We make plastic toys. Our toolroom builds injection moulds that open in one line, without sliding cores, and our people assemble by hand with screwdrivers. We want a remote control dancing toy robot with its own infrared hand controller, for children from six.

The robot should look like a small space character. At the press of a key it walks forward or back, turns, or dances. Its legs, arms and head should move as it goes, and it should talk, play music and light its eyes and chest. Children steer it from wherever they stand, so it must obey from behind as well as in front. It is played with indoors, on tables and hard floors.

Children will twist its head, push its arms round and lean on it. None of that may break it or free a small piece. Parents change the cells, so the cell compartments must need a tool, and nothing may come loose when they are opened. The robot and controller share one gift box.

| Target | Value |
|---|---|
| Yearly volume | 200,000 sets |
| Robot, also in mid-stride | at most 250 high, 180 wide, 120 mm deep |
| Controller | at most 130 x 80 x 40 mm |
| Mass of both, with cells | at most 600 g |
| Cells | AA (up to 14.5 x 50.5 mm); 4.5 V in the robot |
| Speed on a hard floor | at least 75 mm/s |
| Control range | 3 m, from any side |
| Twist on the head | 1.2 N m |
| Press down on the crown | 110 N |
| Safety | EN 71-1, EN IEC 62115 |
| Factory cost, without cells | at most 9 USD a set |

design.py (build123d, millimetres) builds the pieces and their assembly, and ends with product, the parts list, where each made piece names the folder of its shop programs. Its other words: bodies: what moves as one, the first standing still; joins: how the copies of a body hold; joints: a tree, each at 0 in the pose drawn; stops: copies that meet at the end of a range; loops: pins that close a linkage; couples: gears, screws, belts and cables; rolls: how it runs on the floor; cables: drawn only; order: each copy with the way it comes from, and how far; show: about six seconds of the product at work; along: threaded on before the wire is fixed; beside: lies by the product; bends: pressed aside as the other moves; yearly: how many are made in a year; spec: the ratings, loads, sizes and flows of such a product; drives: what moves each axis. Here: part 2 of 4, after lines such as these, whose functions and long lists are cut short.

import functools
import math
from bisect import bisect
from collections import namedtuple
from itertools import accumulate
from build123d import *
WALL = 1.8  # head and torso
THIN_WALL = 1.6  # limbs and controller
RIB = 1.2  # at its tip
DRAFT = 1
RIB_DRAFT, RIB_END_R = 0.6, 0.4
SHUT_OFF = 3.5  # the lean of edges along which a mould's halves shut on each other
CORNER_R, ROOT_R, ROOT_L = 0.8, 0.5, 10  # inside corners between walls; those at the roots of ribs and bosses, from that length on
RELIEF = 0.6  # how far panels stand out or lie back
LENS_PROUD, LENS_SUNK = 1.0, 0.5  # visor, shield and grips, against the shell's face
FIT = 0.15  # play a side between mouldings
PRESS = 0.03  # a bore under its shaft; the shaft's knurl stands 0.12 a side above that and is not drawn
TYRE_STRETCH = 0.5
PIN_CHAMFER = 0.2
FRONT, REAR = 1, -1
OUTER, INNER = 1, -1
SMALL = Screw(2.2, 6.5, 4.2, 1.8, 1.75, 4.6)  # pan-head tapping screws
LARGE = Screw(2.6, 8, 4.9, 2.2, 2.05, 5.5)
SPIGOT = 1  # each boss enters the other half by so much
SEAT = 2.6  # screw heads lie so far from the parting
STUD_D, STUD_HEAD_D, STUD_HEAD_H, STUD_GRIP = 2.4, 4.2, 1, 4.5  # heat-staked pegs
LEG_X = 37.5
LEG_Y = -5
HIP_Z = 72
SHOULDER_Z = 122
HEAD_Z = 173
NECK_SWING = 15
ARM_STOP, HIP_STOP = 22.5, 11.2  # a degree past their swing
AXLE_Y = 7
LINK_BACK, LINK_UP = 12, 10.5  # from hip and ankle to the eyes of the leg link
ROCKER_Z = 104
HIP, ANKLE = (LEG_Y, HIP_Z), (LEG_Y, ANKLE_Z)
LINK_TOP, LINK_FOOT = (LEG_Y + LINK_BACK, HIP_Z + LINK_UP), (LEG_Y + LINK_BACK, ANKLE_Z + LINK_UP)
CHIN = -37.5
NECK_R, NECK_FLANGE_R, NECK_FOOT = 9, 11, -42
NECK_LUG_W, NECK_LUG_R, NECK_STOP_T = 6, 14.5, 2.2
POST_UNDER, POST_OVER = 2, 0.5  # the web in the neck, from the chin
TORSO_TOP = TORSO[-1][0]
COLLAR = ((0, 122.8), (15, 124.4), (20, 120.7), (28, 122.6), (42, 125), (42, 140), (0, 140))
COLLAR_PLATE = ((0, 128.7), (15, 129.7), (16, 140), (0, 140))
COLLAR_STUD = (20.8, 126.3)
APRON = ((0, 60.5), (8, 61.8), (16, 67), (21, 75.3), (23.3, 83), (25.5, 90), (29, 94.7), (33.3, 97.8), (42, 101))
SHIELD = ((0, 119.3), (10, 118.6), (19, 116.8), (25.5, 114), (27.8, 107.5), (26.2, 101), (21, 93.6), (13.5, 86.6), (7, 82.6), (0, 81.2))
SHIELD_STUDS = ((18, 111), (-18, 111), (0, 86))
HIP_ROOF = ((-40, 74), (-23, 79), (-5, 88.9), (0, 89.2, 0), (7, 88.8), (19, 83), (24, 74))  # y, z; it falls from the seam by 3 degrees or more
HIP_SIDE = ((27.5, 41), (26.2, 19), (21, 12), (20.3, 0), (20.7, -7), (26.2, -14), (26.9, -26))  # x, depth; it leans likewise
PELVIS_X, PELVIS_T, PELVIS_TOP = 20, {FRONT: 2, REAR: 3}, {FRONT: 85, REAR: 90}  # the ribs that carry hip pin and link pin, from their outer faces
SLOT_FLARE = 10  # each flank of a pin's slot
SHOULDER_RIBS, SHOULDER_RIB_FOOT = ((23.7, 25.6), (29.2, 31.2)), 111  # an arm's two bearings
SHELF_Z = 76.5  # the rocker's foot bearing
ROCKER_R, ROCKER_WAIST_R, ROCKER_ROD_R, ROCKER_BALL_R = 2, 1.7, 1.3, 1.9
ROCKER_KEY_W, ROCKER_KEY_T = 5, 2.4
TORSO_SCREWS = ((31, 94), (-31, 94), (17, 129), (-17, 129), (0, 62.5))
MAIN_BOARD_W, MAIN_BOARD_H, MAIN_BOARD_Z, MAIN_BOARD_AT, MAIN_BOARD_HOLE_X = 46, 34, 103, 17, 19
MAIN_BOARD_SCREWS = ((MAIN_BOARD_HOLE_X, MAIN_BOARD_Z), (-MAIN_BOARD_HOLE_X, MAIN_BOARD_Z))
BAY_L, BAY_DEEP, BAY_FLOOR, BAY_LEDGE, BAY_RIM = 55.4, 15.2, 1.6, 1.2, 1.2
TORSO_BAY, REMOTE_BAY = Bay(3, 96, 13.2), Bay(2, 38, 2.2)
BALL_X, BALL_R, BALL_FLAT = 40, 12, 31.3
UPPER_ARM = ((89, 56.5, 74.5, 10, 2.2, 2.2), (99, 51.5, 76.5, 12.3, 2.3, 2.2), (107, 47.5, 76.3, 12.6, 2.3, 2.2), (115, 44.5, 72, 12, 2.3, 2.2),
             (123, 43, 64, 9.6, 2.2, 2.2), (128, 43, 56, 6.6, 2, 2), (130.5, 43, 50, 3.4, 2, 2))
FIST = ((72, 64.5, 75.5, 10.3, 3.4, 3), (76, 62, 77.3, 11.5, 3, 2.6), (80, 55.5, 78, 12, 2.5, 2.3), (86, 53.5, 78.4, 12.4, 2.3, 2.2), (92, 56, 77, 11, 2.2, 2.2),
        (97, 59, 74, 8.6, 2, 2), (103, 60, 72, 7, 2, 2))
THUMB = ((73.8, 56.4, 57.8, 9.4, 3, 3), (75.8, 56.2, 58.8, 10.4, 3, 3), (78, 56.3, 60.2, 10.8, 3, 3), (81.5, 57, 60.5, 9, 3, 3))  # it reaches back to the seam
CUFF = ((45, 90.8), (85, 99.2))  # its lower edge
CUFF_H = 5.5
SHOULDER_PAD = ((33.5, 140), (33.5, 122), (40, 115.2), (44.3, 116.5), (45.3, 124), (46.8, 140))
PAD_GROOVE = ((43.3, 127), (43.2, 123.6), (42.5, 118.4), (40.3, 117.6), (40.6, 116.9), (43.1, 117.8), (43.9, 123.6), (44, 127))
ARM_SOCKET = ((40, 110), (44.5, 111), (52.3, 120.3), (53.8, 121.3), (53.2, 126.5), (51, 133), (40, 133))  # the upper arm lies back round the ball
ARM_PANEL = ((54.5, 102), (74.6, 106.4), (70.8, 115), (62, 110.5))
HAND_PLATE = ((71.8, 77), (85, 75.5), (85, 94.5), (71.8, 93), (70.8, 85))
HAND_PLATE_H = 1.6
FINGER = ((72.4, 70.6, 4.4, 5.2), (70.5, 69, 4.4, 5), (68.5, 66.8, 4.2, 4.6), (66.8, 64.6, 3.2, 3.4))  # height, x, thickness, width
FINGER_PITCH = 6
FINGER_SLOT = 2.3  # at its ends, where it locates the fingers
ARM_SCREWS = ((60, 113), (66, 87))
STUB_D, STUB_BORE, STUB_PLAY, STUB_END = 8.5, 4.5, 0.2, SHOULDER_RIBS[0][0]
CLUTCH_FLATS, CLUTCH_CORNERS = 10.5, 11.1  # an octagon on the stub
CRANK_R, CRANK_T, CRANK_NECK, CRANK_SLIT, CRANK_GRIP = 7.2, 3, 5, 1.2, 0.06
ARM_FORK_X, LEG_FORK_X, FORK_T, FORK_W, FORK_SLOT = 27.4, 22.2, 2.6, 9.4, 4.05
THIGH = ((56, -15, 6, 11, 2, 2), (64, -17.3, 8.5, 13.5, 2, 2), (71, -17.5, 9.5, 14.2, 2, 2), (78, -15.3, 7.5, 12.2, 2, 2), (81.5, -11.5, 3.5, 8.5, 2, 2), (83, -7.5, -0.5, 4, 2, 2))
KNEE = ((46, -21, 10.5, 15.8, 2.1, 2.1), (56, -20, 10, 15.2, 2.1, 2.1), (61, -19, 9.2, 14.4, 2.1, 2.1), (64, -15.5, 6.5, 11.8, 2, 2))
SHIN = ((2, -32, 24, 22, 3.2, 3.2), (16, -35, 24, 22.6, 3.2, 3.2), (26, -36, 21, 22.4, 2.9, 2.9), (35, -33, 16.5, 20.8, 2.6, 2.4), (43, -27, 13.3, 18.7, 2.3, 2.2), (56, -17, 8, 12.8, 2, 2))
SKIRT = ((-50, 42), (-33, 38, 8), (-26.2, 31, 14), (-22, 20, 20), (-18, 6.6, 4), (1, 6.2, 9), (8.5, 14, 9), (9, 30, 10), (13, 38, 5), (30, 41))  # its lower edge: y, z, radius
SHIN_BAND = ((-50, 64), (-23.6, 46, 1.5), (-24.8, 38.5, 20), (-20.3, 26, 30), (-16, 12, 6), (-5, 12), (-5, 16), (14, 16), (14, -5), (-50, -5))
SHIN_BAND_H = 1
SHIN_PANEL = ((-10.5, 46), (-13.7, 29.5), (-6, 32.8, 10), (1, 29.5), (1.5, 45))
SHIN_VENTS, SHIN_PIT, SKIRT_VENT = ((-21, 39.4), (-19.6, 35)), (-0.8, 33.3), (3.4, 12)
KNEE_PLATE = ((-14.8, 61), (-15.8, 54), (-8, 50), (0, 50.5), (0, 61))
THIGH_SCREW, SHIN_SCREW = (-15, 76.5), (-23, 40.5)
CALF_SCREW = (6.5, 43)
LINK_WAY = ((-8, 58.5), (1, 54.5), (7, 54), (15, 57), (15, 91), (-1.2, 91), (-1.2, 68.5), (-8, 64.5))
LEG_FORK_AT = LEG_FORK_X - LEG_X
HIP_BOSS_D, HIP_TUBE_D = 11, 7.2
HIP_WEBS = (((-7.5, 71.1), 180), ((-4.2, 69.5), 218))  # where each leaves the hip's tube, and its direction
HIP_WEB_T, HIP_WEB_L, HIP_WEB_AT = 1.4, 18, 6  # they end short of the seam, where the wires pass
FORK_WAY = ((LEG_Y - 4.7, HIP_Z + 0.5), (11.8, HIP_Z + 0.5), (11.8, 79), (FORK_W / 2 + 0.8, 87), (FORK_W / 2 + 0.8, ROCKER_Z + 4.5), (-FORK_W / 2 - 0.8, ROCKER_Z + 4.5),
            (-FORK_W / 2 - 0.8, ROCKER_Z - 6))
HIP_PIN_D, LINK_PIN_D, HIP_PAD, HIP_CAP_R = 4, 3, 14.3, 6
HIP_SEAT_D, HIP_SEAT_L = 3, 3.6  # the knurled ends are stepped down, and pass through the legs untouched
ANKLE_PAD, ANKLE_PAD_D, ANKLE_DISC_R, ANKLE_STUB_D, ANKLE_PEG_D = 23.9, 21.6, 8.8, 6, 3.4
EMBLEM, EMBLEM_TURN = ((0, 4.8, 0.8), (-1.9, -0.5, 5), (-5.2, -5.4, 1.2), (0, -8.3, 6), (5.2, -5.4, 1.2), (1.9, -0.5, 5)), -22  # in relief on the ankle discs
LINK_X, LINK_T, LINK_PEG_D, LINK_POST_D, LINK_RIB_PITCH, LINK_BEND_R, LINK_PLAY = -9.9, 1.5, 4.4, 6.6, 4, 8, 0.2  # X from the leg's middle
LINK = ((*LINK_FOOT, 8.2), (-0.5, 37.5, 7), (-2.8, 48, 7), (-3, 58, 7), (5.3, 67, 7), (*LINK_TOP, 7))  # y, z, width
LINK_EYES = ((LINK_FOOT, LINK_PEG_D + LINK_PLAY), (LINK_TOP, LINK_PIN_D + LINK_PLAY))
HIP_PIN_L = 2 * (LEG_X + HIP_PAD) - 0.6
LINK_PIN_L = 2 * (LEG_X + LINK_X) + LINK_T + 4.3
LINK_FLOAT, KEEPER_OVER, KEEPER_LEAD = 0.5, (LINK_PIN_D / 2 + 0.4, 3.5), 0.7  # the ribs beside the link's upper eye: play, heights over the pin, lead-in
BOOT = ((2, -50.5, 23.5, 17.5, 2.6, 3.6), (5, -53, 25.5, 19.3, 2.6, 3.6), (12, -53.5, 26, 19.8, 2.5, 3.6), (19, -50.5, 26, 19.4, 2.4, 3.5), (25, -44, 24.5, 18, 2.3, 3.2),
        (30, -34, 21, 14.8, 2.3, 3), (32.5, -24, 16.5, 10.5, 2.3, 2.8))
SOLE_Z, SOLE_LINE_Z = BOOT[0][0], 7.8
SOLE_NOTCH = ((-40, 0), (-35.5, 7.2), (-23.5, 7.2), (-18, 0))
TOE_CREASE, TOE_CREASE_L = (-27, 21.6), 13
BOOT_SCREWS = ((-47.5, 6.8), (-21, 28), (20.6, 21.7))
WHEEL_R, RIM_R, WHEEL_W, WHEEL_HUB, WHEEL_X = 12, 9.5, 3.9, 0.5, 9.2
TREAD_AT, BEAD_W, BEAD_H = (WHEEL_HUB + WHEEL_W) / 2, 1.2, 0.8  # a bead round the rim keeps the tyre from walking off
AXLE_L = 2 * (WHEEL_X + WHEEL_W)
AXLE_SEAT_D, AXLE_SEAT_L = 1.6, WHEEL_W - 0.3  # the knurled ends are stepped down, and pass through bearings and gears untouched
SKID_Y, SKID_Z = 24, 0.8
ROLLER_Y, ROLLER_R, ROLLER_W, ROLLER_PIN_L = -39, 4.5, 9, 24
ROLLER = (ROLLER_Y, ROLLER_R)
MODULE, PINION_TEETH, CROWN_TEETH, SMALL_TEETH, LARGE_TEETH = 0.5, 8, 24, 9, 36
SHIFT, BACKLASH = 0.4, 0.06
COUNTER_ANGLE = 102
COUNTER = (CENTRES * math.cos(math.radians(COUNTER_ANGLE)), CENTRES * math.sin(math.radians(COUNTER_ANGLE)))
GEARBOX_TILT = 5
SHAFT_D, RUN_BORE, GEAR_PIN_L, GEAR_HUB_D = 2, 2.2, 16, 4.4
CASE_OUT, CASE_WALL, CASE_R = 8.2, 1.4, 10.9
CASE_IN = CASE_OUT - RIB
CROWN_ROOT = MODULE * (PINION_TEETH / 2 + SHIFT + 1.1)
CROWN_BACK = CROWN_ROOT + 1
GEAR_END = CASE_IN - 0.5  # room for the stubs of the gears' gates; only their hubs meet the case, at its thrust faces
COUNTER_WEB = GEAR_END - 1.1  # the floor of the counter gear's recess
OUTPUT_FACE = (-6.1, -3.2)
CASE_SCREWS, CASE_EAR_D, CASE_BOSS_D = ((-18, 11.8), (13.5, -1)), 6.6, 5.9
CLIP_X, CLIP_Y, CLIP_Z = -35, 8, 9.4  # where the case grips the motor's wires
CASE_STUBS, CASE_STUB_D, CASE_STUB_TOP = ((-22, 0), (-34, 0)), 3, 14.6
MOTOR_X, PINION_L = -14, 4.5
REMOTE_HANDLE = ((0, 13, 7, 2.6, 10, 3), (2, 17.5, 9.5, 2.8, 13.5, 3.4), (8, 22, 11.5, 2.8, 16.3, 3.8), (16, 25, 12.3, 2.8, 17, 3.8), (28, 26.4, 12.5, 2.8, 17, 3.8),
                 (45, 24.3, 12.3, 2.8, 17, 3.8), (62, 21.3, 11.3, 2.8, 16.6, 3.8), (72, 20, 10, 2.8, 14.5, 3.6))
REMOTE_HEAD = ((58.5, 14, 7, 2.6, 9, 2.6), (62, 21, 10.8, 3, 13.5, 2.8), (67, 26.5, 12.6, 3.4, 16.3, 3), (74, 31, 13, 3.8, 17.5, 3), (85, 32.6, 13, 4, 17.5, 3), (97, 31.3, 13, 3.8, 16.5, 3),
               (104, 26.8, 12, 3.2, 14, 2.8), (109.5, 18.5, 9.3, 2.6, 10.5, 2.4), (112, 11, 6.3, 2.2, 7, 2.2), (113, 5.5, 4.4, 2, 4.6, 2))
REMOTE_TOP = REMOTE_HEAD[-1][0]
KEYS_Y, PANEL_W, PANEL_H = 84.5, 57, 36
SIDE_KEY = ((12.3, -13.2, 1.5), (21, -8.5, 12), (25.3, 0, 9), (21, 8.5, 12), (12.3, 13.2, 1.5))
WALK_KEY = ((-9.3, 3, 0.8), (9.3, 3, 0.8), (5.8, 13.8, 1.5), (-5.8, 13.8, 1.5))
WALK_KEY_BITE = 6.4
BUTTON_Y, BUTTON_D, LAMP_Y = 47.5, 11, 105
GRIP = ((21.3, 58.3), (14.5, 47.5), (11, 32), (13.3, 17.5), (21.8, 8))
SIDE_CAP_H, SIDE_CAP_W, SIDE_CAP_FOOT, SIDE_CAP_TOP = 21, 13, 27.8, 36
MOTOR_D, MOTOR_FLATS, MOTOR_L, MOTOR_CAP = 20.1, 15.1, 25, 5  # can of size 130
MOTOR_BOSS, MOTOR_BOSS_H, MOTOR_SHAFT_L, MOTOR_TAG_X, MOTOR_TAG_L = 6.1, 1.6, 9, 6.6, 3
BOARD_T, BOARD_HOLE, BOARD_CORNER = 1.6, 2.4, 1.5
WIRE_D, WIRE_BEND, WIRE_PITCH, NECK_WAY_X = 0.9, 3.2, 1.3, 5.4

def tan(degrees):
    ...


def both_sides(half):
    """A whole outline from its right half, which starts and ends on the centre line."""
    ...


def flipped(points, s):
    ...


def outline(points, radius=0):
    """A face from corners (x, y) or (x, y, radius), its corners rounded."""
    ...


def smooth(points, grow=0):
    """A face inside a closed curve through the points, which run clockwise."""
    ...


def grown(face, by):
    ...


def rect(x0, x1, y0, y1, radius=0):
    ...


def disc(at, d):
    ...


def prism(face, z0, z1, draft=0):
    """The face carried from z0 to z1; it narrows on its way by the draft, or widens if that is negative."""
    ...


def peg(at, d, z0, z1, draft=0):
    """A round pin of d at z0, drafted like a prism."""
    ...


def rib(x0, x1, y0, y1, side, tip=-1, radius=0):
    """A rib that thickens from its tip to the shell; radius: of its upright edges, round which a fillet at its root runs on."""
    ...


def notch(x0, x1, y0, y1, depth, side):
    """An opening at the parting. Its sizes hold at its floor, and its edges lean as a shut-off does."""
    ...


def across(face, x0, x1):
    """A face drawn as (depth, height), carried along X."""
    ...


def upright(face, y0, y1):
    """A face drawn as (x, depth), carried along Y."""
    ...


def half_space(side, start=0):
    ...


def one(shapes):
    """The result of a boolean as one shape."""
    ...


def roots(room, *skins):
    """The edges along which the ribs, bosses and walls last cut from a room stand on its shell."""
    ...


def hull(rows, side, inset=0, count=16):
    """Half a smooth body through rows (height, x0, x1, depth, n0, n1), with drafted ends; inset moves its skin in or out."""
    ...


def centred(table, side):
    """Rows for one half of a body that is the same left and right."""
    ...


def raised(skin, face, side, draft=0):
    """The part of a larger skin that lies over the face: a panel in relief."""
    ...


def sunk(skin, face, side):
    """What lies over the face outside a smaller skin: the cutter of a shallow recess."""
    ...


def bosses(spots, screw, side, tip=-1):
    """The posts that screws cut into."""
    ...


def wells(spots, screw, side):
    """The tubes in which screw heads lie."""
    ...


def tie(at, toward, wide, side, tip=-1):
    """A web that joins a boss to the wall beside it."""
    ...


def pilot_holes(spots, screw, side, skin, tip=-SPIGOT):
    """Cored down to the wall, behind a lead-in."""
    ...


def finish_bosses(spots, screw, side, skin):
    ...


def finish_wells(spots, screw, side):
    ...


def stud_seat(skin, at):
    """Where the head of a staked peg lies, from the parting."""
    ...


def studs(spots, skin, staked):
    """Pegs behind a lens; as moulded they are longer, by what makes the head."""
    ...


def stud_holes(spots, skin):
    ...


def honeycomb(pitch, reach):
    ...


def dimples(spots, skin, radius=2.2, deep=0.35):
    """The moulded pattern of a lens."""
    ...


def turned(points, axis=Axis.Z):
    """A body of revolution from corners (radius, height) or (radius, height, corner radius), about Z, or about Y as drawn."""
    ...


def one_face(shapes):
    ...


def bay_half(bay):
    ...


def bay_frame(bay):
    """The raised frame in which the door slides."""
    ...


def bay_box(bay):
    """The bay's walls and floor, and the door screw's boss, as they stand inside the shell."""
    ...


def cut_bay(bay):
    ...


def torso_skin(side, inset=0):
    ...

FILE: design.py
def torso_openings(side):
    """Hips, shoulders and neck."""
    roof = across(outline(flipped((*HIP_ROOF, (24.5, 45), (-40, 45)), -1), 2), 10, 60)
    plan = upright(outline((*HIP_SIDE, (55, HIP_SIDE[-1][1]), (55, HIP_SIDE[0][1]))), 40, 100)
    hip = one(roof & plan)
    socket = Solid.make_sphere(BALL_R + RELIEF + 0.5, Plane((BALL_X, SHOULDER_Z, 0), z_dir=(1, 0, 0), x_dir=(0, 0, -side)))
    shoulder = one(socket & prism(rect(BALL_FLAT - 0.35, 60, 100, 140), -side * 2, side * 20, DRAFT))
    neck = upright(disc((0, 0), 2 * NECK_R + 0.4), TORSO_TOP - 4, TORSO_TOP + 3)
    return [hip, hip.mirror(Plane.YZ), shoulder, shoulder.mirror(Plane.YZ), neck]


def pin_seats(side):
    """(height, depth, diameter) of the pin that lies in this half, and of the one that it holds down in the other."""
    hip, link = (HIP_Z, -LEG_Y, HIP_PIN_D), (HIP_Z + LINK_UP, LEG_Y + LINK_BACK, LINK_PIN_D)
    return (hip, link) if side == FRONT else (link, hip)


def pin_slot(side, height, depth, d):
    """Round-bottomed, and flared so that it gathers its pin; as (depth, height)."""
    r, reach = d / 2 + 0.03, 30
    apex = depth + r / math.sin(math.radians(SLOT_FLARE))
    return outline(((side * apex, height, r), *((side * (apex - reach), height + s * reach * tan(SLOT_FLARE)) for s in (1, -1))))


def arm_fork():
    """The outline of a shoulder crank's shank, as (depth, height); its neck leaves the ring free to spring."""
    half = ((FORK_W / 2, ROCKER_Z - 4), (FORK_W / 2, ROCKER_Z + 7), (CRANK_NECK / 2, SHOULDER_Z - CRANK_R - 1), (CRANK_NECK / 2, SHOULDER_Z))
    return outline((*half, *flipped(half, -1)[::-1]), 1)


def limb_stops(side):
    """Ribs that end the swing of the neck's lug and of the shoulder cranks."""
    a = math.radians(NECK_SWING)
    x = NECK_LUG_W / 2 * math.cos(a) + NECK_LUG_R * math.sin(a) + 0.04
    swung = across(arm_fork().rotate(Axis((0, SHOULDER_Z, 0), (0, 0, 1)), side * ARM_STOP), -40, 40)
    neck = [rib(s * x, s * (x + NECK_STOP_T), HEAD_Z + NECK_FOOT - 0.5, 140, side, NECK_FLANGE_R - 0.5) for s in (1, -1)]
    inner, outer = (sum(faces) / 2 for faces in SHOULDER_RIBS)
    arms = [rib(s * inner, s * outer, SHOULDER_RIB_FOOT + 0.2, SHOULDER_RIB_FOOT + 0.2 + WALL, side, CRANK_R) for s in (1, -1)]
    return [*neck, *(one(shelf - swung) for shelf in arms)]


def torso_half(side, outside, inside):
    """What chest and back have in common."""
    ribs = [rib(-6, 6, SHELF_Z - RIB / 2, SHELF_Z + RIB / 2, side, radius=RIB_END_R), *limb_stops(side)]
    for s in (1, -1):
        ribs.append(rib(s * (PELVIS_X - PELVIS_T[side]), s * PELVIS_X, 50, PELVIS_TOP[side], side))
        ribs += [rib(s * x0, s * x1, SHOULDER_RIB_FOOT, 140, side, radius=RIB_END_R) for x0, x1 in SHOULDER_RIBS]
    with BuildPart() as room:
        add(torso_skin(side, WALL))
        add([*ribs, *inside], mode=Mode.SUBTRACT)
        fillet(roots(room, torso_skin(side, WALL)), ROOT_R)
    own_pin, (height, depth, d) = pin_seats(side)
    with BuildPart() as half:
        add(torso_skin(side))
        add(raised(torso_skin(side, -RELIEF), outline(both_sides(COLLAR)), side, RIB_DRAFT))
        add(prism(rect(-60, 60, 40, TORSO_TOP - 0.05), -side, side * 50, DRAFT), mode=Mode.INTERSECT)
        for shape, mode in outside:
            add(shape, mode=mode)
        add(room.part, mode=Mode.SUBTRACT)
        add(torso_openings(side), mode=Mode.SUBTRACT)
        add(upright(disc((0, 0), 2 * ROCKER_ROD_R + 0.3), SHELF_Z - 2, SHELF_Z + 2), mode=Mode.SUBTRACT)
        for s in (1, -1):
            add(across(disc((0, SHOULDER_Z), STUB_D + STUB_PLAY), s * (STUB_END - 1), s * BALL_X), mode=Mode.SUBTRACT)
            add(across(pin_slot(side, *own_pin), s * (PELVIS_X - 4), s * (PELVIS_X + 1)), mode=Mode.SUBTRACT)
            post = rect(s * (PELVIS_X - PELVIS_T[FRONT] + 0.05), s * (PELVIS_X - 0.05), height - d / 2 + 0.05, height + d / 2 - 0.05)
            add(prism(post, side, -side * (depth - d / 2 - 0.03), DRAFT))
    return half.part


def hip_panel(side):
    """The lower flanks lie back from the apron."""
    if side == REAR:
        return [sunk(torso_skin(side, RELIEF), outline(flipped(((29, 60), (29, 94.7), (33.3, 97.8), (42, 101), (42, 60)), s)), side) for s in (1, -1)]
    edge = Edge.make_spline([Vector(p) for p in (*flipped(APRON, -1)[:0:-1], *APRON)])
    rest = Wire.make_polygon([edge @ 1, (APRON[-1][0], 50), (-APRON[-1][0], 50), edge @ 0], close=False)
    return [sunk(torso_skin(side, RELIEF), Face(Wire([edge, *rest.edges()])), side)]


def make_chest_shell():
    skin, proud = torso_skin(FRONT), torso_skin(FRONT, -RELIEF - 0.4)
    trim = [raised(proud, face, FRONT) for face in (disc(COLLAR_STUD, 4), disc(flipped([COLLAR_STUD], -1)[0], 4), outline(both_sides(COLLAR_PLATE)) & rect(-20, 20, 120, TORSO_TOP - 0.9))]
    outside = [(trim, Mode.ADD), (hip_panel(FRONT), Mode.SUBTRACT), (sunk(torso_skin(FRONT, LENS_SUNK), smooth(both_sides(SHIELD), FIT), FRONT), Mode.SUBTRACT)]
    seats = [peg(at, STUD_HEAD_D + 1, stud_seat(skin, at), 45, -DRAFT) for at in SHIELD_STUDS]
    board_face = MAIN_BOARD_AT + BOARD_T
    spines = [rib(x - RIB / 2, x + RIB / 2, PELVIS_TOP[FRONT] - 1, z, FRONT, board_face + 2) for x, z in MAIN_BOARD_SCREWS]  # they carry the pelvis ribs on up the chest
    with BuildPart() as shell:
        add(torso_half(FRONT, outside, [*bosses(TORSO_SCREWS, LARGE, FRONT), tie(TORSO_SCREWS[-1], -90, 4, FRONT), *bosses(MAIN_BOARD_SCREWS, SMALL, FRONT, board_face), *spines, *seats]))
        with BuildSketch(Plane.XY.offset(20)):  # the chest lamp's window
            with Locations((0, MAIN_BOARD_Z)):
                Circle(12)
        extrude(amount=20, mode=Mode.SUBTRACT)
        stud_holes(SHIELD_STUDS, skin)
        finish_bosses(TORSO_SCREWS, LARGE, FRONT, torso_skin(FRONT, RELIEF))
        pilot_holes(MAIN_BOARD_SCREWS, SMALL, FRONT, torso_skin(FRONT, LENS_SUNK), board_face)
    return shell.part


def inner_keeper(s):
    """A rib on the cell bay's side. Its tip reaches in between the leg's fork and the link, and keeps the link off the hip's boss"""
    root, face = bay_half(TORSO_BAY) + RIB / 2, LEG_X + LINK_X - LINK_T / 2 - LINK_FLOAT
    tip, step, (low, high) = LINK_TOP[0] - 2, TORSO_BAY.floor - BAY_FLOOR, (LINK_TOP[1] + over for over in KEEPER_OVER)
    flank = (face - RIB - (step - tip) * tan(DRAFT), -step)
    plan = ((root, -step), flank, (face - RIB, -tip), (face - KEEPER_LEAD, -tip), (face + KEEPER_LEAD, -tip - 4 * KEEPER_LEAD), (face + KEEPER_LEAD, -40), (root, -40))
    return one(rib(s * root, s * face, low, high, REAR, tip - 0.5) & upright(outline(flipped(plan, s)), low - 1, high + 1))


def make_back_shell():
    link_end, pin_end, pin_z = LEG_X + LINK_X + LINK_T / 2 + LINK_FLOAT, LINK_PIN_L / 2 + 0.5, LINK_TOP[1]
    left, right, *top, low = TORSO_SCREWS
    ties = [tie(left, 0, 5, REAR), tie(right, 180, 5, REAR), tie(low, 90, 6, REAR, TORSO_BAY.floor - BAY_FLOOR + 0.5)]
    ties += [web for at in top for web in (tie(at, 90, 6.4, REAR), tie(at, -90, 6, REAR, TORSO_BAY.floor - BAY_FLOOR + 0.5))]
    with BuildPart() as shell:
        add(torso_half(REAR, [(hip_panel(REAR), Mode.SUBTRACT), (bay_frame(TORSO_BAY), Mode.ADD)], [*wells(TORSO_SCREWS, LARGE, REAR), *bay_box(TORSO_BAY), *ties]))
        for s in (1, -1):  # angle ribs: one flange keeps the link on its pin, the other the pin in the torso
            for x, low, high in ((link_end, *KEEPER_OVER), (pin_end, -1.5, KEEPER_OVER[1])):
                keeper = rib(s * x, s * (pin_end + RIB), pin_z + low, pin_z + high, REAR, LINK_TOP[0] - 1)
                add(one(keeper & torso_skin(REAR, WALL - 0.5)))
            add(one(inner_keeper(s) & torso_skin(REAR, WALL - 0.5)))
        cut_bay(TORSO_BAY)
        finish_wells(TORSO_SCREWS, LARGE, REAR)
    return shell.part


def make_chest_shield(staked=True):
    skin, field = torso_skin(FRONT, -LENS_PROUD - 0.1), smooth(both_sides(SHIELD), -2.4)
    with BuildPart() as shield:
        add(raised(skin, smooth(both_sides(SHIELD)), FRONT))
        add(torso_skin(FRONT, LENS_SUNK - 0.02), mode=Mode.SUBTRACT)
        dimples([(x, MAIN_BOARD_Z + y) for x, y in honeycomb(3.6, 27) if field.is_inside((x, MAIN_BOARD_Z + y, 0))], skin)
        studs(SHIELD_STUDS, torso_skin(FRONT), staked)
    return shield.part


def make_rocker():
    """It hangs in the head by its key. Stem and cross arm taper, so that they bend evenly when two limbs are forced against each other."""
    key_foot, key_top = HEAD_Z + CHIN - POST_UNDER - FIT, HEAD_Z + CHIN + POST_OVER + FIT
    with BuildPart() as rocker:
        with BuildSketch():  # stem
            half = ((ROCKER_WAIST_R, 11), (ROCKER_ROD_R, 21))
            Polygon((0, SHELF_Z - 2.5), (ROCKER_ROD_R - 0.4, SHELF_Z - 2.5), (ROCKER_ROD_R, SHELF_Z - 2), *((r, ROCKER_Z - at) for r, at in half[::-1]), (ROCKER_R, ROCKER_Z),
                    *((r, ROCKER_Z + at) for r, at in half), (ROCKER_ROD_R, key_foot - 2), (0, key_foot - 2), align=None)
        revolve(axis=Axis.Y)
        with BuildSketch():  # cross arm
            with Locations((0, ROCKER_Z)):
                half = ((ARM_FORK_X, 0), (ARM_FORK_X, ROCKER_ROD_R), (20, ROCKER_ROD_R), (11, ROCKER_WAIST_R))
                Polygon(*half, (0, ROCKER_R - 0.1), *flipped(half, -1)[::-1], align=None)
        revolve(axis=Axis((0, ROCKER_Z, 0), (1, 0, 0)))
        with Locations(*[(s * x, ROCKER_Z, 0) for s in (1, -1) for x in (LEG_FORK_X, ARM_FORK_X)]):
            Sphere(ROCKER_BALL_R, rotation=(0, 90, 0))
        with BuildSketch():  # gussets, and the key that turns the head
            with Locations((0, ROCKER_Z)):
                RegularPolygon(6, 4)
            add(rect(-ROCKER_KEY_W / 2, ROCKER_KEY_W / 2, key_foot - 3, key_top + 1))
        extrude(amount=ROCKER_KEY_T / 2, both=True)
        with Locations((0, key_foot - 1.25, 0), (0, key_top + 1.25, 0)):  # collars under and over the neck's web
            Box(ROCKER_KEY_W, 2.5, ROCKER_KEY_T + 2)
    return rocker.part


def pin_profile(d, length, seat_d=None, seat_l=None):
    """Corners (radius, height) of a chamfered pin, whose ends may be stepped down to seats."""
    r = (seat_d or d) / 2
    half = [(0, 0), (r - PIN_CHAMFER, 0), (r, PIN_CHAMFER), *([(r, seat_l), (d / 2, seat_l + d / 2 - r)] if seat_d else [])]
    return [*half, *((r, length - z) for r, z in half[::-1])]


def rod(*sizes):
    with BuildPart() as pin:
        with BuildSketch(Plane.XZ):
            Polygon(*pin_profile(*sizes), align=None)
        revolve(axis=Axis.Z)
    return pin.part


def make_hip_pin():
    return rod(HIP_PIN_D, HIP_PIN_L, HIP_SEAT_D, HIP_SEAT_L)


def make_link_pin():
    return rod(LINK_PIN_D, LINK_PIN_L)


def make_axle():
    return rod(SHAFT_D, AXLE_L, AXLE_SEAT_D, AXLE_SEAT_L)


# ---------------------------------------------------------------- arms

def above_cuff(side, lift, top=140):
    (x0, z0), (x1, z1) = CUFF
    return prism(outline(((x0 - 15, z0 + lift - 15 * (z1 - z0) / (x1 - x0)), (x1, z1 + lift), (x1, top), (x0 - 15, top))), -side, side * 30, DRAFT)


def shoulder_ball(side, inset=0):
    ball = Solid.make_sphere(BALL_R - inset, Plane((BALL_X, SHOULDER_Z, 0), z_dir=(1, 0, 0), x_dir=(0, 0, -side)))
    return one(ball & prism(rect(BALL_FLAT + max(inset, 0), 60, 100, 140), -side * (0.3 if inset > 0 else 0), side * 20, DRAFT))


def arm_bodies(side, inset=0):
    return [shoulder_ball(side, inset), one(hull(UPPER_ARM, side, inset) & above_cuff(side, inset)), hull(FIST, side, inset)]


def arm_openings(side):
    """The bore of the stub and the slot for the fingers."""
    x = FINGER[0][1]
    return [across(disc((0, SHOULDER_Z), STUB_BORE), STUB_END - 0.5, BALL_X), notch(x - FINGER_SLOT / 2, x + FINGER_SLOT / 2, FIST[0][0] - 2, FIST[0][0] + 2.6, FINGER_PITCH + 1.4, side)]


def arm_stub(side):
    """Two journals, and between them the octagon that the crank grips"""
    with BuildPart() as stub:
        with BuildSketch(Plane.YZ.offset(STUB_END)):
            with Locations((SHOULDER_Z, 0)):
                Circle(STUB_D / 2)
        extrude(amount=BALL_FLAT + 1 - STUB_END)
        chamfer(stub.edges().sort_by(Axis.X)[0], 0.3)
        with BuildSketch(Plane.YZ.offset(ARM_FORK_X)):
            with Locations((SHOULDER_Z, 0)):
                RegularPolygon(CLUTCH_FLATS / 2, 8, major_radius=False)
                Circle(CLUTCH_CORNERS / 2, mode=Mode.INTERSECT)
        extrude(amount=CRANK_T / 2, both=True)
        add(half_space(side), mode=Mode.INTERSECT)
    return stub.part


def arm_half(side):
    with BuildPart() as room:
        add(arm_bodies(side, THIN_WALL))
        add((bosses if side == FRONT else wells)(ARM_SCREWS, SMALL, side), mode=Mode.SUBTRACT)
    with BuildPart() as arm:
        ball, upper_arm, fist = arm_bodies(side)
        add(upper_arm)
        add(sunk(hull(UPPER_ARM, side, 0.5), outline(ARM_SOCKET, 1), side), mode=Mode.SUBTRACT)
        for part in (ball, fist):
            add(part)
        add(raised(shoulder_ball(side, -RELIEF), outline(SHOULDER_PAD, 1.5), side, DRAFT))
        add(sunk(shoulder_ball(side, -0.15), outline(PAD_GROOVE, 0.3), side), mode=Mode.SUBTRACT)
        proud = hull(UPPER_ARM, side, -RELIEF)
        add(raised(proud, outline(ARM_PANEL, 1.8), side))
        add(one(one(proud & above_cuff(side, 0.4)) - above_cuff(side, CUFF_H)))
        add(raised(hull(FIST, side, -HAND_PLATE_H), outline(HAND_PLATE, 1.5), side, 2))
        if side == FRONT:
            add(hull(THUMB, side, 0, 6))
        add(arm_stub(side))
        add(room.part, mode=Mode.SUBTRACT)
        add(arm_openings(side), mode=Mode.SUBTRACT)
        if side == FRONT:
            finish_bosses(ARM_SCREWS[:1], SMALL, side, hull(UPPER_ARM, side))
            finish_bosses(ARM_SCREWS[1:], SMALL, side, hull(FIST, side))
        else:
            finish_wells(ARM_SCREWS, SMALL, side)
    return arm.part


def other_hand(piece, plane):
    with BuildPart() as other:
        add(piece)
        mirror(about=plane, mode=Mode.REPLACE)
    return other.part


@functools.cache
def make_left_arm_front():
    return arm_half(FRONT)


@functools.cache
def make_left_arm_back():
    return arm_half(REAR)


def make_right_arm_front():
    return other_hand(make_left_arm_front(), Plane.YZ)


def make_right_arm_back():
    return other_hand(make_left_arm_back(), Plane.YZ)


def make_shoulder_crank():
    """The arm's slip clutch. Its slit ring clicks round the stub's octagon at about 0.05 N m, an eighth of what the rocker bears."""
    with BuildPart() as crank:
        with BuildSketch():
            add(arm_fork())
            with Locations((0, SHOULDER_Z)):
                Circle(CRANK_R)
                RegularPolygon((CLUTCH_FLATS - CRANK_GRIP) / 2, 8, major_radius=False, mode=Mode.SUBTRACT)
        extrude(amount=CRANK_T / 2, both=True)
        chamfer(crank.faces().filter_by(Plane.XY).edges(), 0.3)
        with BuildSketch():
            add(rect(-FORK_SLOT / 2, FORK_SLOT / 2, ROCKER_Z - 8, ROCKER_Z + 3.5, 1.5))
            with Locations((0, ROCKER_Z - 5)):  # lead-in for the rocker's ball
                RegularPolygon(FORK_SLOT / 2 + 1.8, 4)
            with Locations((0, SHOULDER_Z + CRANK_R)):
                Rectangle(CRANK_SLIT, CRANK_R)
        extrude(amount=CRANK_T, both=True, mode=Mode.SUBTRACT)
    return crank.part


def make_fingers():
    """Three claws on a bar, whose waist lies in the fist's slot."""
    x, palm, reach = FINGER[0][1], FIST[0][0], FINGER_PITCH + 1.2
    with BuildPart() as fingers:
        for depth in (-FINGER_PITCH, 0, FINGER_PITCH):
            for height, at, thick, wide in ((palm - 0.05, *FINGER[0][1:]), *FINGER[1:]):
                with BuildSketch(Plane((at, height, depth), x_dir=(1, 0, 0), z_dir=(0, -1, 0))):
                    Ellipse(thick / 2, wide / 2)
            loft()
        with Locations((x, palm + 0.7, 0)):
            Box(2.2, 2.6, 2 * reach)
        with Locations((x, palm + THIN_WALL + 0.75, 0)):
            Box(4, 1.1, 2 * reach - 1)
    return fingers.part


# ---------------------------------------------------------------- legs

def leg_bodies(side, inset=0):
    return [hull(rows, side, inset, count) for rows, count in ((SHIN, 14), (KNEE, 10), (THIGH, 14))]


def thigh_barrel(side):
    return peg(THIGH_SCREW, 6.6, 0, side * (SEAT if side == OUTER else 9.5), DRAFT)


def leg_fork():
    """The fork for the rocker's ball, and the notch whose flanks stop the hip on the link pin"""
    reach, toward, r = math.hypot(LINK_BACK, LINK_UP), math.degrees(math.atan2(LINK_UP, LINK_BACK)), LINK_PIN_D / 2
    at = lambda s, along, aside: tuple(Vector(HIP) + Vector(reach + along, s * aside).rotate(Axis.Z, toward + s * HIP_STOP))[:2]
    notch = ((*at(-1, -0.8, 5), 1), (*at(-1, 0.8, r), 0.3), (*at(-1, -1.7, r), 0.8), (*at(1, -1.7, r), 0.8), (*at(1, 1, r), 0.3), (2.8, 88, 3))
    tine = ((FORK_W / 2, ROCKER_Z + 3.5, 1), (FORK_SLOT / 2, ROCKER_Z + 3.5, 0.8), (FORK_SLOT / 2, ROCKER_Z - 4, 1.5))
    return outline(((LEG_Y - 4, HIP_Z), (LEG_Y + 4, HIP_Z + 1), *notch, (FORK_W / 2, ROCKER_Z - 8), *tine, *flipped(tine, -1)[::-1], (-FORK_W / 2, ROCKER_Z - 6)))


def fork_way():
    """The slot under the fork, by which the wires leave; it widens from the fork to the seam"""
    return prism(outline(FORK_WAY), LEG_FORK_AT, 1, -SHUT_OFF)


def link_way():
    """Where the link leaves the thigh"""
    return prism(outline(LINK_WAY, 1), 1, -20, -DRAFT)


def hip_webs():
    """They tie the hip's tube to the front of the thigh, and carry the torque of the fork and its stop"""
    return [Location((*at, 0), (0, 0, toward)) * rib(0, HIP_WEB_L, -HIP_WEB_T / 2, HIP_WEB_T / 2, INNER, HIP_WEB_AT) for at, toward in HIP_WEBS]


def vent(at, length, wide=1.2):
    """A blind slot that rises to the rear."""
    return Location((*at, 0), (0, 0, 15)) * rect(-length / 2, length / 2, -wide / 2, wide / 2, wide / 3)


def leg_half(side):
    wells_at, bosses_at = ((CALF_SCREW,), (SHIN_SCREW,)) if side == OUTER else ((SHIN_SCREW,), (CALF_SCREW,))
    proud, stub_end = hull(SHIN, side, -SHIN_BAND_H, 14), 16.5
    with BuildPart() as room:
        for part in leg_bodies(side, THIN_WALL):
            add(part)
        add([*wells(wells_at, SMALL, side), *bosses(bosses_at, SMALL, side), peg(HIP, HIP_TUBE_D, -side, side * 20, -RIB_DRAFT)], mode=Mode.SUBTRACT)
        add((wells if side == OUTER else bosses)([THIGH_SCREW], SMALL, side), mode=Mode.SUBTRACT)
        add([peg(ANKLE, ANKLE_STUB_D, side * stub_end, side * 30, -RIB_DRAFT), peg(ANKLE, 9, side * 20.2, side * 30, -DRAFT)], mode=Mode.SUBTRACT)
        if side == OUTER:
            add(peg(HIP, 9.4, 8.2, 20, -DRAFT), mode=Mode.SUBTRACT)
        else:
            add(hip_webs(), mode=Mode.SUBTRACT)
    with BuildPart() as leg:
        for part in leg_bodies(side):
            add(part)
        add(raised(proud, outline(SHIN_BAND), side, RIB_DRAFT))
        add(peg(ANKLE, ANKLE_PAD_D, side * 19, side * ANKLE_PAD, 4))
        add(thigh_barrel(side))
        if side == OUTER:
            add(raised(hull(SHIN, side, -0.4, 14), outline(SHIN_PANEL, 1), side))
            add(raised(hull(KNEE, side, -1, 10), outline(KNEE_PLATE, 1.5), side, DRAFT))
            add([sunk(hull(SHIN, side, 0.5, 14), face, side) for face in (*(vent(at, 4.8) for at in SHIN_VENTS), disc(SHIN_PIT, 1.2))], mode=Mode.SUBTRACT)
            add(sunk(hull(SHIN, side, -0.4, 14), vent(SKIRT_VENT, 3.4), side), mode=Mode.SUBTRACT)
            add(peg(HIP, 2 * HIP_CAP_R, 10, HIP_PAD, 4))
        else:
            add(peg(ANKLE, 2 * ANKLE_DISC_R, -ANKLE_PAD + 0.2, -ANKLE_PAD - 0.6, 50))
            add(prism(Location((*ANKLE, 0), (0, 0, EMBLEM_TURN)) * outline(EMBLEM), -ANKLE_PAD, -ANKLE_PAD - 1.1))
        add(room.part, mode=Mode.SUBTRACT)
        add(prism(outline((*SKIRT, (30, -5), (-50, -5))), -side, side * 30, -RIB_DRAFT), mode=Mode.SUBTRACT)
        if side == OUTER:
            finish_wells((*wells_at, THIGH_SCREW), SMALL, side)
            add([peg(HIP, 6.3, 9.8, 20, -DRAFT), peg(ANKLE, ANKLE_PEG_D + 0.05, ANKLE_PAD - 5.2, 30, -RIB_DRAFT)], mode=Mode.SUBTRACT)  # for the hip cap and the ankle disc
        else:
            add(fork_way(), mode=Mode.SUBTRACT)
            add(link_way(), mode=Mode.SUBTRACT)
            add([peg(HIP, HIP_TUBE_D + 0.1, 0, -14, -RIB_DRAFT), peg(HIP, HIP_BOSS_D, -12.2, LEG_FORK_AT - FORK_T / 2 - 0.4, DRAFT), prism(leg_fork(), LEG_FORK_AT + FORK_T / 2, LEG_FORK_AT - FORK_T / 2)])
            finish_wells(wells_at, SMALL, side)
            finish_bosses([THIGH_SCREW], SMALL, side, thigh_barrel(side))
            add(peg(ANKLE, ANKLE_PEG_D, -15, -ANKLE_PAD + 1.2, DRAFT), mode=Mode.SUBTRACT)
        finish_bosses(bosses_at, SMALL, side, hull(SHIN, side, 0, 14))
        add(peg(HIP, HIP_PIN_D + 0.2, side * (10 if side == OUTER else 17.5), -side * 2, -RIB_DRAFT), mode=Mode.SUBTRACT)
    return leg.part


@functools.cache
def make_left_leg_outer():
    return leg_half(OUTER)


@functools.cache
def make_left_leg_inner():
    return leg_half(INNER)


def make_right_leg_outer():
    return other_hand(make_left_leg_outer(), Plane.XY)

def make_right_leg_inner():
    return other_hand(make_left_leg_inner(), Plane.XY)


def link_corners():
    """The link's outline: half its width either side of its path, with round ends."""
    points, sides = [Vector(p[:2]) for p in LINK], {1: [], -1: []}
    ways = [(b - a).normalized() for a, b in zip(points, points[1:])]
    for k, (point, come, go) in enumerate(zip(points, [ways[0], *ways], [*ways, ways[-1]])):
        half, mitre, end = LINK[k][2] / 2, Vector(0, 0, 1).cross(come + go) / (1 + come.dot(go)), (k == len(ways)) - (k == 0)
        for s, corners in sides.items():
            radius = 0.95 * half if end else LINK_BEND_R - s * math.copysign(half, come.cross(go).Z)
            corners.append([round(v, 2) for v in (*tuple(point + (mitre * s + go * end) * half)[:2], radius)])
    return [*sides[-1], *sides[1][::-1]]


def make_leg_link():
    """Bowed forward, to pass the knee."""
    with BuildPart() as link:
        with BuildSketch():
            add(outline(link_corners()))
            for at, d in LINK_EYES:
                with Locations(at):
                    Circle(d / 2, mode=Mode.SUBTRACT)
        extrude(amount=LINK_T, dir=(0, 0, 1))
    return link.part


def make_hip_cap():
    """Pressed on the end of the hip pin, it keeps the leg on."""
    bore = (HIP_SEAT_D - PRESS) / 2
    with BuildPart() as cap:
        with BuildSketch(Plane.XZ):
            add(outline(((0, 0), (bore, 0), (bore, -4), (bore + 0.3, -4.3), (2.8, -4.3), (2.9, 0), (HIP_CAP_R, 0), (HIP_CAP_R - 0.3, 1.1, 0.6), (3.5, 1.5), (0, 1.5))))
        revolve(axis=Axis.Z)
        with BuildSketch(Plane.XY.offset(1.1)):  # chevron
            Polygon((-3.4, -2.6), (-2.6, -3.3), (0, 0.6), (2.6, -3.3), (3.4, -2.6), (0, 2.6), align=None)
        extrude(amount=1, mode=Mode.SUBTRACT)
    return cap.part


def make_ankle_disc():
    with BuildPart() as cover:
        with BuildSketch(Plane.XZ):
            add(outline(((0, -5), (ANKLE_PEG_D / 2 - 0.3, -5), (ANKLE_PEG_D / 2, -4.6), (ANKLE_PEG_D / 2, 0), (ANKLE_DISC_R, 0), (ANKLE_DISC_R - 0.2, 0.9), (ANKLE_DISC_R - 2, 1.7, 4), (0, 1.7))))
        revolve(axis=Axis.Z)
        with BuildSketch(Plane.XY.offset(0.9)):
            add(outline(EMBLEM))
        extrude(amount=1.3, dir=(0, 0, 1))
        with BuildSketch(Plane.XY.offset(1.3)):
            with PolarLocations(5.4, 3, start_angle=10, angular_range=240):  # three pairs of pits
                with GridLocations(1.4, 0, 2, 1):
                    Circle(0.45)
        extrude(amount=1, mode=Mode.SUBTRACT)
    return cover.part


# ---------------------------------------------------------------- boots

GEARBOX = Location((AXLE_Y, WHEEL_R, 0), (0, 0, -GEARBOX_TILT))  # in the boot


def boot_skin(side, inset=0):
    return hull(BOOT, side, inset)


def boot_openings(side):
    """For wheels and roller in the sole, and for gearbox, link and wires at the top"""
    return [notch(AXLE_Y - 10.4, AXLE_Y + 10.4, -2, SOLE_Z + 3, WHEEL_X + WHEEL_W + 1, side), notch(ROLLER_Y - ROLLER_R - 0.3, ROLLER_Y + ROLLER_R + 0.3, -2, SOLE_Z + 2.8, ROLLER_W / 2 + 0.3, side),
            notch(-14.7, 14.2, 28.7, 40, 9 if side == OUTER else 11.7, side)]


def link_bracket(face):
    """The link's post stands on an arch over the tyre, and ribs carry it down the wall beside the wheel"""
    axle, clear, y = (AXLE_Y, WHEEL_R), WHEEL_R + 1, LINK_FOOT[0]
    ribs = [rib(y + k * LINK_RIB_PITCH - THIN_WALL / 2, y + k * LINK_RIB_PITCH + THIN_WALL / 2, WHEEL_R, LINK_FOOT[1] + 4, INNER, -face) for k in (-1.5, -0.5, 0.5, 1.5)]
    hoop = peg(axle, 2 * (clear + 2.2), face, -25, -RIB_DRAFT) - peg(axle, 2 * clear + 0.1, face + 1, -26, RIB_DRAFT)
    arch = one(hoop & rib(y - WHEEL_R + 2, y + WHEEL_R - 1, WHEEL_R + 6, 40, INNER, -face))
    wheel = peg(axle, 2 * clear, -WHEEL_X - WHEEL_W - 0.9, 0, -RIB_DRAFT)
    return one(one(arch + [peg(LINK_FOOT, LINK_POST_D, face, -25, -DRAFT), *ribs]) - wheel)


def boot_half(side):
    stubs = [tuple((GEARBOX * Pos(*at)).position)[:2] for at in CASE_STUBS]
    seat, post_face = (GEARBOX * Pos(*CASE_SCREWS[1])).position.Y + CASE_EAR_D / 2 + 0.07, LINK_X - LINK_T / 2 - 0.15
    with BuildPart() as room:
        add(boot_skin(side, THIN_WALL))
        add(rib(AXLE_Y + WHEEL_R + 1, 30, seat, seat + 2, side), mode=Mode.SUBTRACT)  # by this the boot stands on the gearcase's rear ear
        add((bosses if side == OUTER else wells)(BOOT_SCREWS, SMALL, side), mode=Mode.SUBTRACT)
        add([peg(at, CASE_STUB_D + 2.6, side * (MOTOR_D / 2 + CASE_WALL + 0.1), side * 25, -DRAFT) for at in stubs], mode=Mode.SUBTRACT)
        add([peg(ANKLE, ANKLE_STUB_D + 3, side * 16, side * 25, -DRAFT), peg(ROLLER, 4.6, side * (ROLLER_W / 2 + 0.3), side * 25, -RIB_DRAFT)], mode=Mode.SUBTRACT)
        if side == OUTER:
            add([tie(at, toward, 3.2, side) for at, toward in zip(BOOT_SCREWS, (-90, 90))], mode=Mode.SUBTRACT)
        else:
            add(link_bracket(post_face), mode=Mode.SUBTRACT)
    with BuildPart() as boot:
        add(boot_skin(side))
        add(sunk(boot_skin(side, RELIEF), outline(SOLE_NOTCH, 0.8), side) & half_space(side, 14), mode=Mode.SUBTRACT)
        add(sunk(boot_skin(side, 0.4), rect(-60, -43, SOLE_LINE_Z - 0.5, SOLE_LINE_Z + 0.5), side), mode=Mode.SUBTRACT)
        add(sunk(boot_skin(side, 0.25), vent(TOE_CREASE, TOE_CREASE_L, 0.8), side), mode=Mode.SUBTRACT)
        add(prism(rect(SKID_Y - 1.3, SKID_Y + 1.3, SKID_Z, SOLE_Z + 4, 0.5), 0, side * 6, DRAFT))  # heel skid
        add(peg(ANKLE, 9, side * 17, side * 19.9, DRAFT))
        add(room.part, mode=Mode.SUBTRACT)
        add(boot_openings(side), mode=Mode.SUBTRACT)
        add([peg(at, CASE_STUB_D + 0.1, side * 11, side * (CASE_STUB_TOP + 1.6), RIB_DRAFT) for at in stubs], mode=Mode.SUBTRACT)
        add([peg(ANKLE, ANKLE_STUB_D + 0.3, side * 15, side * 25, -RIB_DRAFT), peg(ROLLER, SHAFT_D + 0.02, side * (ROLLER_PIN_L / 2 + 0.2), 0, -RIB_DRAFT)], mode=Mode.SUBTRACT)
        if side == OUTER:
            finish_bosses(BOOT_SCREWS, SMALL, side, boot_skin(side))
        else:
            add([peg(LINK_FOOT, LINK_POST_D - 0.1, post_face + 0.05, post_face - 3, DRAFT), peg(LINK_FOOT, LINK_PEG_D, post_face - 1, -CASE_OUT - 0.2, RIB_DRAFT)])
            add(peg(LINK_FOOT, 2.2, post_face - THIN_WALL, -25, -DRAFT), mode=Mode.SUBTRACT)  # cored, under the shin
            finish_wells(BOOT_SCREWS, SMALL, side)
    return boot.part


@functools.cache
def make_left_boot_outer():
    return boot_half(OUTER)


@functools.cache
def make_left_boot_inner():
    return boot_half(INNER)


def make_right_boot_outer():
    return other_hand(make_left_boot_outer(), Plane.XY)


def make_right_boot_inner():
    return other_hand(make_left_boot_inner(), Plane.XY)


def make_roller():
    with BuildPart() as roller:
        with BuildSketch(Plane.XZ):
            half, bore = ROLLER_W / 2, RUN_BORE / 2
            add(outline(((bore, -half), (2.4, -half), (2.6, -half + 0.4), (ROLLER_R - 0.1, -half + 0.4, 0.8), (ROLLER_R, 0), (ROLLER_R - 0.1, half - 0.4, 0.8), (2.6, half - 0.4), (2.4, half), (bore, half))))
        revolve(axis=Axis.Z)
    return roller.part


def bead(radius):
    """Corners (radius, height) of the bead on a rim, or of its groove in a tyre."""
    return [(radius + out, TREAD_AT + s * BEAD_W / 2) for out, s in ((0, -1), (BEAD_H, -1), (BEAD_H, 1), (0, 1))]


def make_wheel():
    with BuildPart() as wheel:
        with BuildSketch(Plane.XZ):
            bore, web = AXLE_SEAT_D * (1 - PRESS / SHAFT_D) / 2, WHEEL_HUB + 1.3
            Polygon((bore + 0.3, 0), (2.2, 0), (2.3, WHEEL_HUB), (RIM_R, WHEEL_HUB), *bead(RIM_R), (RIM_R, WHEEL_W - 0.3), (RIM_R - 0.3, WHEEL_W), (RIM_R - 1.3, WHEEL_W),
                    (RIM_R - 1.4, web), (2.3, web), (2.2, WHEEL_W), (bore, WHEEL_W), (bore, 0.3), align=None)
        revolve(axis=Axis.Z)
    return wheel.part


def make_tyre():
    with BuildPart() as tyre:
        with BuildSketch(Plane.XZ):
            bore = RIM_R - TYRE_STRETCH / 2
            add(outline(((bore, WHEEL_HUB), (WHEEL_R, WHEEL_HUB, 1), (WHEEL_R, WHEEL_W, 1), (bore, WHEEL_W), *bead(bore)[::-1])))
        revolve(axis=Axis.Z)
    return tyre.part


# ---------------------------------------------------------------- gearbox

def teeth(count, shift):
    """An involute gear's face, pressure angle 20, with a tooth on +X."""
    pitch, alpha = MODULE * count / 2, math.radians(20)
    base, root, tip = pitch * math.cos(alpha), pitch + MODULE * (shift - 1.25), pitch + MODULE * (shift + (0.8 if shift > 0 else 1))
    involute = lambda a: math.tan(a) - a
    half = lambda r: (MODULE * (math.pi / 2 + 2 * shift * math.tan(alpha)) - BACKLASH) / (2 * pitch) + involute(alpha) - involute(math.acos(min(base / r, 1)))
    at = lambda r, a: Vector(r * math.cos(a), r * math.sin(a))
    start, step, edges = max(base, root), 2 * math.pi / count, []
    flank = (start, (start + tip) / 2, tip)
    for k in range(count):
        for s in (1, -1):
            edges.append(Edge.make_three_point_arc(*(at(r, k * step + s * half(r)) for r in flank)))
            if start > root:
                edges.append(Edge.make_line(at(root, k * step + s * half(start)), at(start, k * step + s * half(start))))
        edges.append(Edge.make_line(at(tip, k * step - half(tip)), at(tip, k * step + half(tip))))
        edges.append(Edge.make_line(at(root, k * step + half(start)), at(root, (k + 1) * step - half(start))))
    return Face(Wire(edges))


def meshed(driver_turn, toward):
    """How a large gear is turned to mesh with a small one, from which it lies in the direction given."""
    return toward + 180 + (180 - (driver_turn - toward) * SMALL_TEETH) / LARGE_TEETH


COUNTER_TURN = meshed(0, COUNTER_ANGLE)
OUTPUT_TURN = meshed(COUNTER_TURN, COUNTER_ANGLE + 180)


def make_pinion():
    with BuildPart() as pinion:
        with BuildSketch():
            add(teeth(PINION_TEETH, SHIFT))
        extrude(amount=PINION_L - 1, dir=(0, 0, 1))
        with BuildSketch():
            Circle(2.7)
        extrude(amount=-1)
        with Locations((0, 0, PINION_L)):
            Hole((SHAFT_D - PRESS) / 2, 2 * PINION_L)
    return pinion.part


def make_crown_gear():
    """A crown wheel for the motor's pinion and a small gear in one, free on the axle."""
    pitch, tip = MODULE * CROWN_TEETH / 2, CROWN_ROOT - 1.05
    with BuildPart() as tooth:  # its flanks lean further toward the rim
        for r, top, foot in ((pitch - 0.15, 0.17, 0.44), (pitch + 0.75, 0.11, 0.6)):
            with BuildSketch(Plane.YZ.offset(r)):
                Polygon((-top, tip + (r - pitch + 0.15) * 0.15), (top, tip + (r - pitch + 0.15) * 0.15), (foot, CROWN_ROOT + 0.05), (-foot, CROWN_ROOT + 0.05), align=None)
        loft(ruled=True)
    with BuildPart() as gear:
        with BuildSketch(Plane.XY.offset(CROWN_ROOT)):
            Circle(pitch + 0.9)
        extrude(amount=CROWN_BACK - CROWN_ROOT)
        with PolarLocations(0, CROWN_TEETH, start_angle=180 / CROWN_TEETH):
            add(tooth.part)
        with BuildSketch(Plane.XY.offset(CROWN_BACK)):
            add(teeth(SMALL_TEETH, SHIFT))
        extrude(amount=GEAR_END - CROWN_BACK, dir=(0, 0, 1))
        add(peg((0, 0), GEAR_HUB_D, CROWN_ROOT, 0.1, DRAFT))
        Hole(RUN_BORE / 2, 10)
    return gear.part


def web(z0, z1):
    """The recess that leaves a large gear a rim, a web and a hub."""
    return turned(((2.7, z0), (7, z0), (6.9, z1), (2.8, z1)))


def make_counter_gear():
    low, high = CROWN_BACK + 0.3, GEAR_END - 0.2
    with BuildPart() as gear:
        with BuildSketch(Plane.XY.offset(low)):
            add(teeth(LARGE_TEETH, -SHIFT))
        extrude(amount=high - low, dir=(0, 0, 1))
        add(web(high + 0.1, COUNTER_WEB), mode=Mode.SUBTRACT)
        add([peg((0, 0), GEAR_HUB_D, high, GEAR_END), peg((0, 0), 5.8, low, OUTPUT_FACE[1] + 0.4, DRAFT)])
        with BuildSketch(Plane.XY.offset(OUTPUT_FACE[1] + 0.4)):
            add(teeth(SMALL_TEETH, SHIFT))
        extrude(amount=GEAR_END + OUTPUT_FACE[1] + 0.4, dir=(0, 0, -1))
        Hole(RUN_BORE / 2, 10)
    return gear.part


def make_output_gear():
    low, high = OUTPUT_FACE
    with BuildPart() as gear:
        with BuildSketch(Plane.XY.offset(low)):
            add(teeth(LARGE_TEETH, -SHIFT))
        extrude(amount=high - low, dir=(0, 0, 1))
        add(web(high + 0.1, high - 1.4), mode=Mode.SUBTRACT)
        add([peg((0, 0), GEAR_HUB_D, low, -GEAR_END), peg((0, 0), 4.8, high, -0.1, DRAFT)])
        Hole((SHAFT_D - PRESS) / 2, 10)
    return gear.part


def motor_bed(side, grow, x0, x1):
    """The can's section, grown, with drafted flats and ends."""
    flats = prism(rect(x0, x1, -MOTOR_FLATS / 2 - grow - 0.06, MOTOR_FLATS / 2 + grow + 0.06), -side * (0.3 if grow < CASE_WALL else 0), side * 14, RIB_DRAFT)
    return one(across(disc((0, 0), MOTOR_D + 2 * grow), x0 - 1, x1 + 1) & flats)


def gear_room(side, inset):
    """The lobes round the two shafts, and the throat for the pinion."""
    start, top = -side * (0.3 if inset else 0), side * (CASE_OUT - inset)
    throat = prism(rect(MOTOR_X + (1.1 + inset / 4 if inset else -1), -2, -6 + inset, 8.5 - inset), start, top, DRAFT)
    return one(peg((0, 0), 2 * (CASE_R - inset), start, top, DRAFT) + [peg(COUNTER, 2 * (CASE_R - inset), start, top, DRAFT), throat])


def case_openings(side):
    """For the motor's two bosses and its tags."""
    back = MOTOR_X - MOTOR_L
    return [across(disc((0, 0), MOTOR_BOSS + 0.1), MOTOR_X - 1, MOTOR_X + 3), across(outline(((-8, -1.8), (-8, 1.8), (0, 3.6), (8, 1.8), (8, -1.8), (0, -3.6))), back - 4, back + 1)]


def case_ears(d, top):
    """They run into the case at their full width: the front one down into the motor's bed, the rear one level under the boot's rib"""
    with BuildSketch() as ears:
        with Locations(*[Location(at, toward) for at, toward in zip(CASE_SCREWS, (-90, 180 + GEARBOX_TILT))]):
            SlotCenterPoint((d / 2, 0), (0, 0), d)
    return [prism(face, 0, top, DRAFT) for face in ears.faces()]


def case_half(side):
    back, ear_top = MOTOR_X - MOTOR_L - 0.15, 6.7 if side == INNER else SEAT
    with BuildPart() as case:
        add(gear_room(side, 0))
        add(motor_bed(side, CASE_WALL, back - CASE_WALL, MOTOR_X + CASE_WALL))
        add(case_ears(CASE_EAR_D if side == OUTER else CASE_BOSS_D, side * ear_top))
        add([peg(at, CASE_STUB_D, side * 10.5, side * CASE_STUB_TOP, RIB_DRAFT) for at in CASE_STUBS])
        add(peg(COUNTER, GEAR_HUB_D, side * CASE_IN, side * (GEAR_PIN_L / 2 + 0.9), DRAFT))  # the floor of the gear pin's bore
        clip = prism(rect(CLIP_X - RIB, CLIP_X + RIB, CLIP_Y - 2.2, CLIP_Y + 2), 0, side * (CLIP_Z + 1.4), RIB_DRAFT)
        add(one(clip - across(rect(side * (CLIP_Z - 0.6), side * 14, CLIP_Y - WIRE_D / 2 - 0.05, CLIP_Y + WIRE_D / 2 + 0.05), CLIP_X - 2, CLIP_X + 2)))
        add([gear_room(side, RIB), motor_bed(side, 0.05, back, MOTOR_X + 0.12)], mode=Mode.SUBTRACT)
        add(case_openings(side), mode=Mode.SUBTRACT)
        add([peg(at, GEAR_HUB_D, side * (CASE_IN + 0.5), side * (GEAR_END + 0.1)) for at in ((0, 0), COUNTER)])  # thrust faces
        add([peg((0, 0), RUN_BORE - 0.05, 0, side * 10), peg(COUNTER, SHAFT_D + 0.02, 0, side * (GEAR_PIN_L / 2 + 0.1))], mode=Mode.SUBTRACT)
        if side == OUTER:
            finish_wells(CASE_SCREWS, SMALL, side)
        else:
            add([peg(at, SMALL.boss - 0.4, side * 0.5, SPIGOT, 2) for at in CASE_SCREWS])
            add([peg(at, SMALL.pilot, SPIGOT + 0.1, THIN_WALL - ear_top - 0.6, RIB_DRAFT) for at in CASE_SCREWS], mode=Mode.SUBTRACT)
    return case.part


def make_gearcase():
    return case_half(INNER)


def make_gearcase_lid():
    return case_half(OUTER)


# ---------------------------------------------------------------- controller

def remote_skins(side, inset=0):
    return [hull(centred(REMOTE_HANDLE, side), side, inset, 14), hull(centred(REMOTE_HEAD, side), side, inset, 18)]


def oval(wide, high):
    return Face(Wire([Edge.make_ellipse(wide / 2, high / 2)]))


def remote_openings():
    """For the side caps and the emitter."""
    cap = across(oval(SIDE_CAP_W + 2 * FIT, SIDE_CAP_H + 2 * FIT).translate((0, KEYS_Y)), SIDE_CAP_FOOT + 0.5, 40)
    return [cap, cap.mirror(Plane.YZ), upright(disc((0, 0), 5.2), REMOTE_TOP - 3, REMOTE_TOP + 3)]


def side_key_face():
    return outline(SIDE_KEY)


def walk_key_face(grow=0):
    return one_face(grown(outline(WALK_KEY), grow) - disc((0, 0), 2 * (WALK_KEY_BITE - grow))) if grow else one_face(outline(WALK_KEY) - disc((0, 0), 2 * WALK_KEY_BITE))


def grip_face(s, grow=0):
    edge = Edge.make_spline([Vector(s * (x - grow), y) for x, y in GRIP])
    (_, top), (_, foot) = GRIP[0], GRIP[-1]
    rest = Wire.make_polygon([edge @ 1, (s * 32, foot - 2 - grow), (s * 32, top + 2 + grow), edge @ 0], close=False)
    return Face(Wire([edge, *rest.edges()]))


def key_faces(grow):
    """The five keys' outlines, in the order of their contacts."""
    middle, turned_round = Pos(0, KEYS_Y), Pos(0, KEYS_Y) * Rot(0, 0, 180)
    side_key, walk_key = grown(side_key_face(), grow), walk_key_face(grow)
    return [middle * side_key, turned_round * side_key, middle * walk_key, turned_round * walk_key, disc((0, BUTTON_Y), BUTTON_D + 2 * grow)]
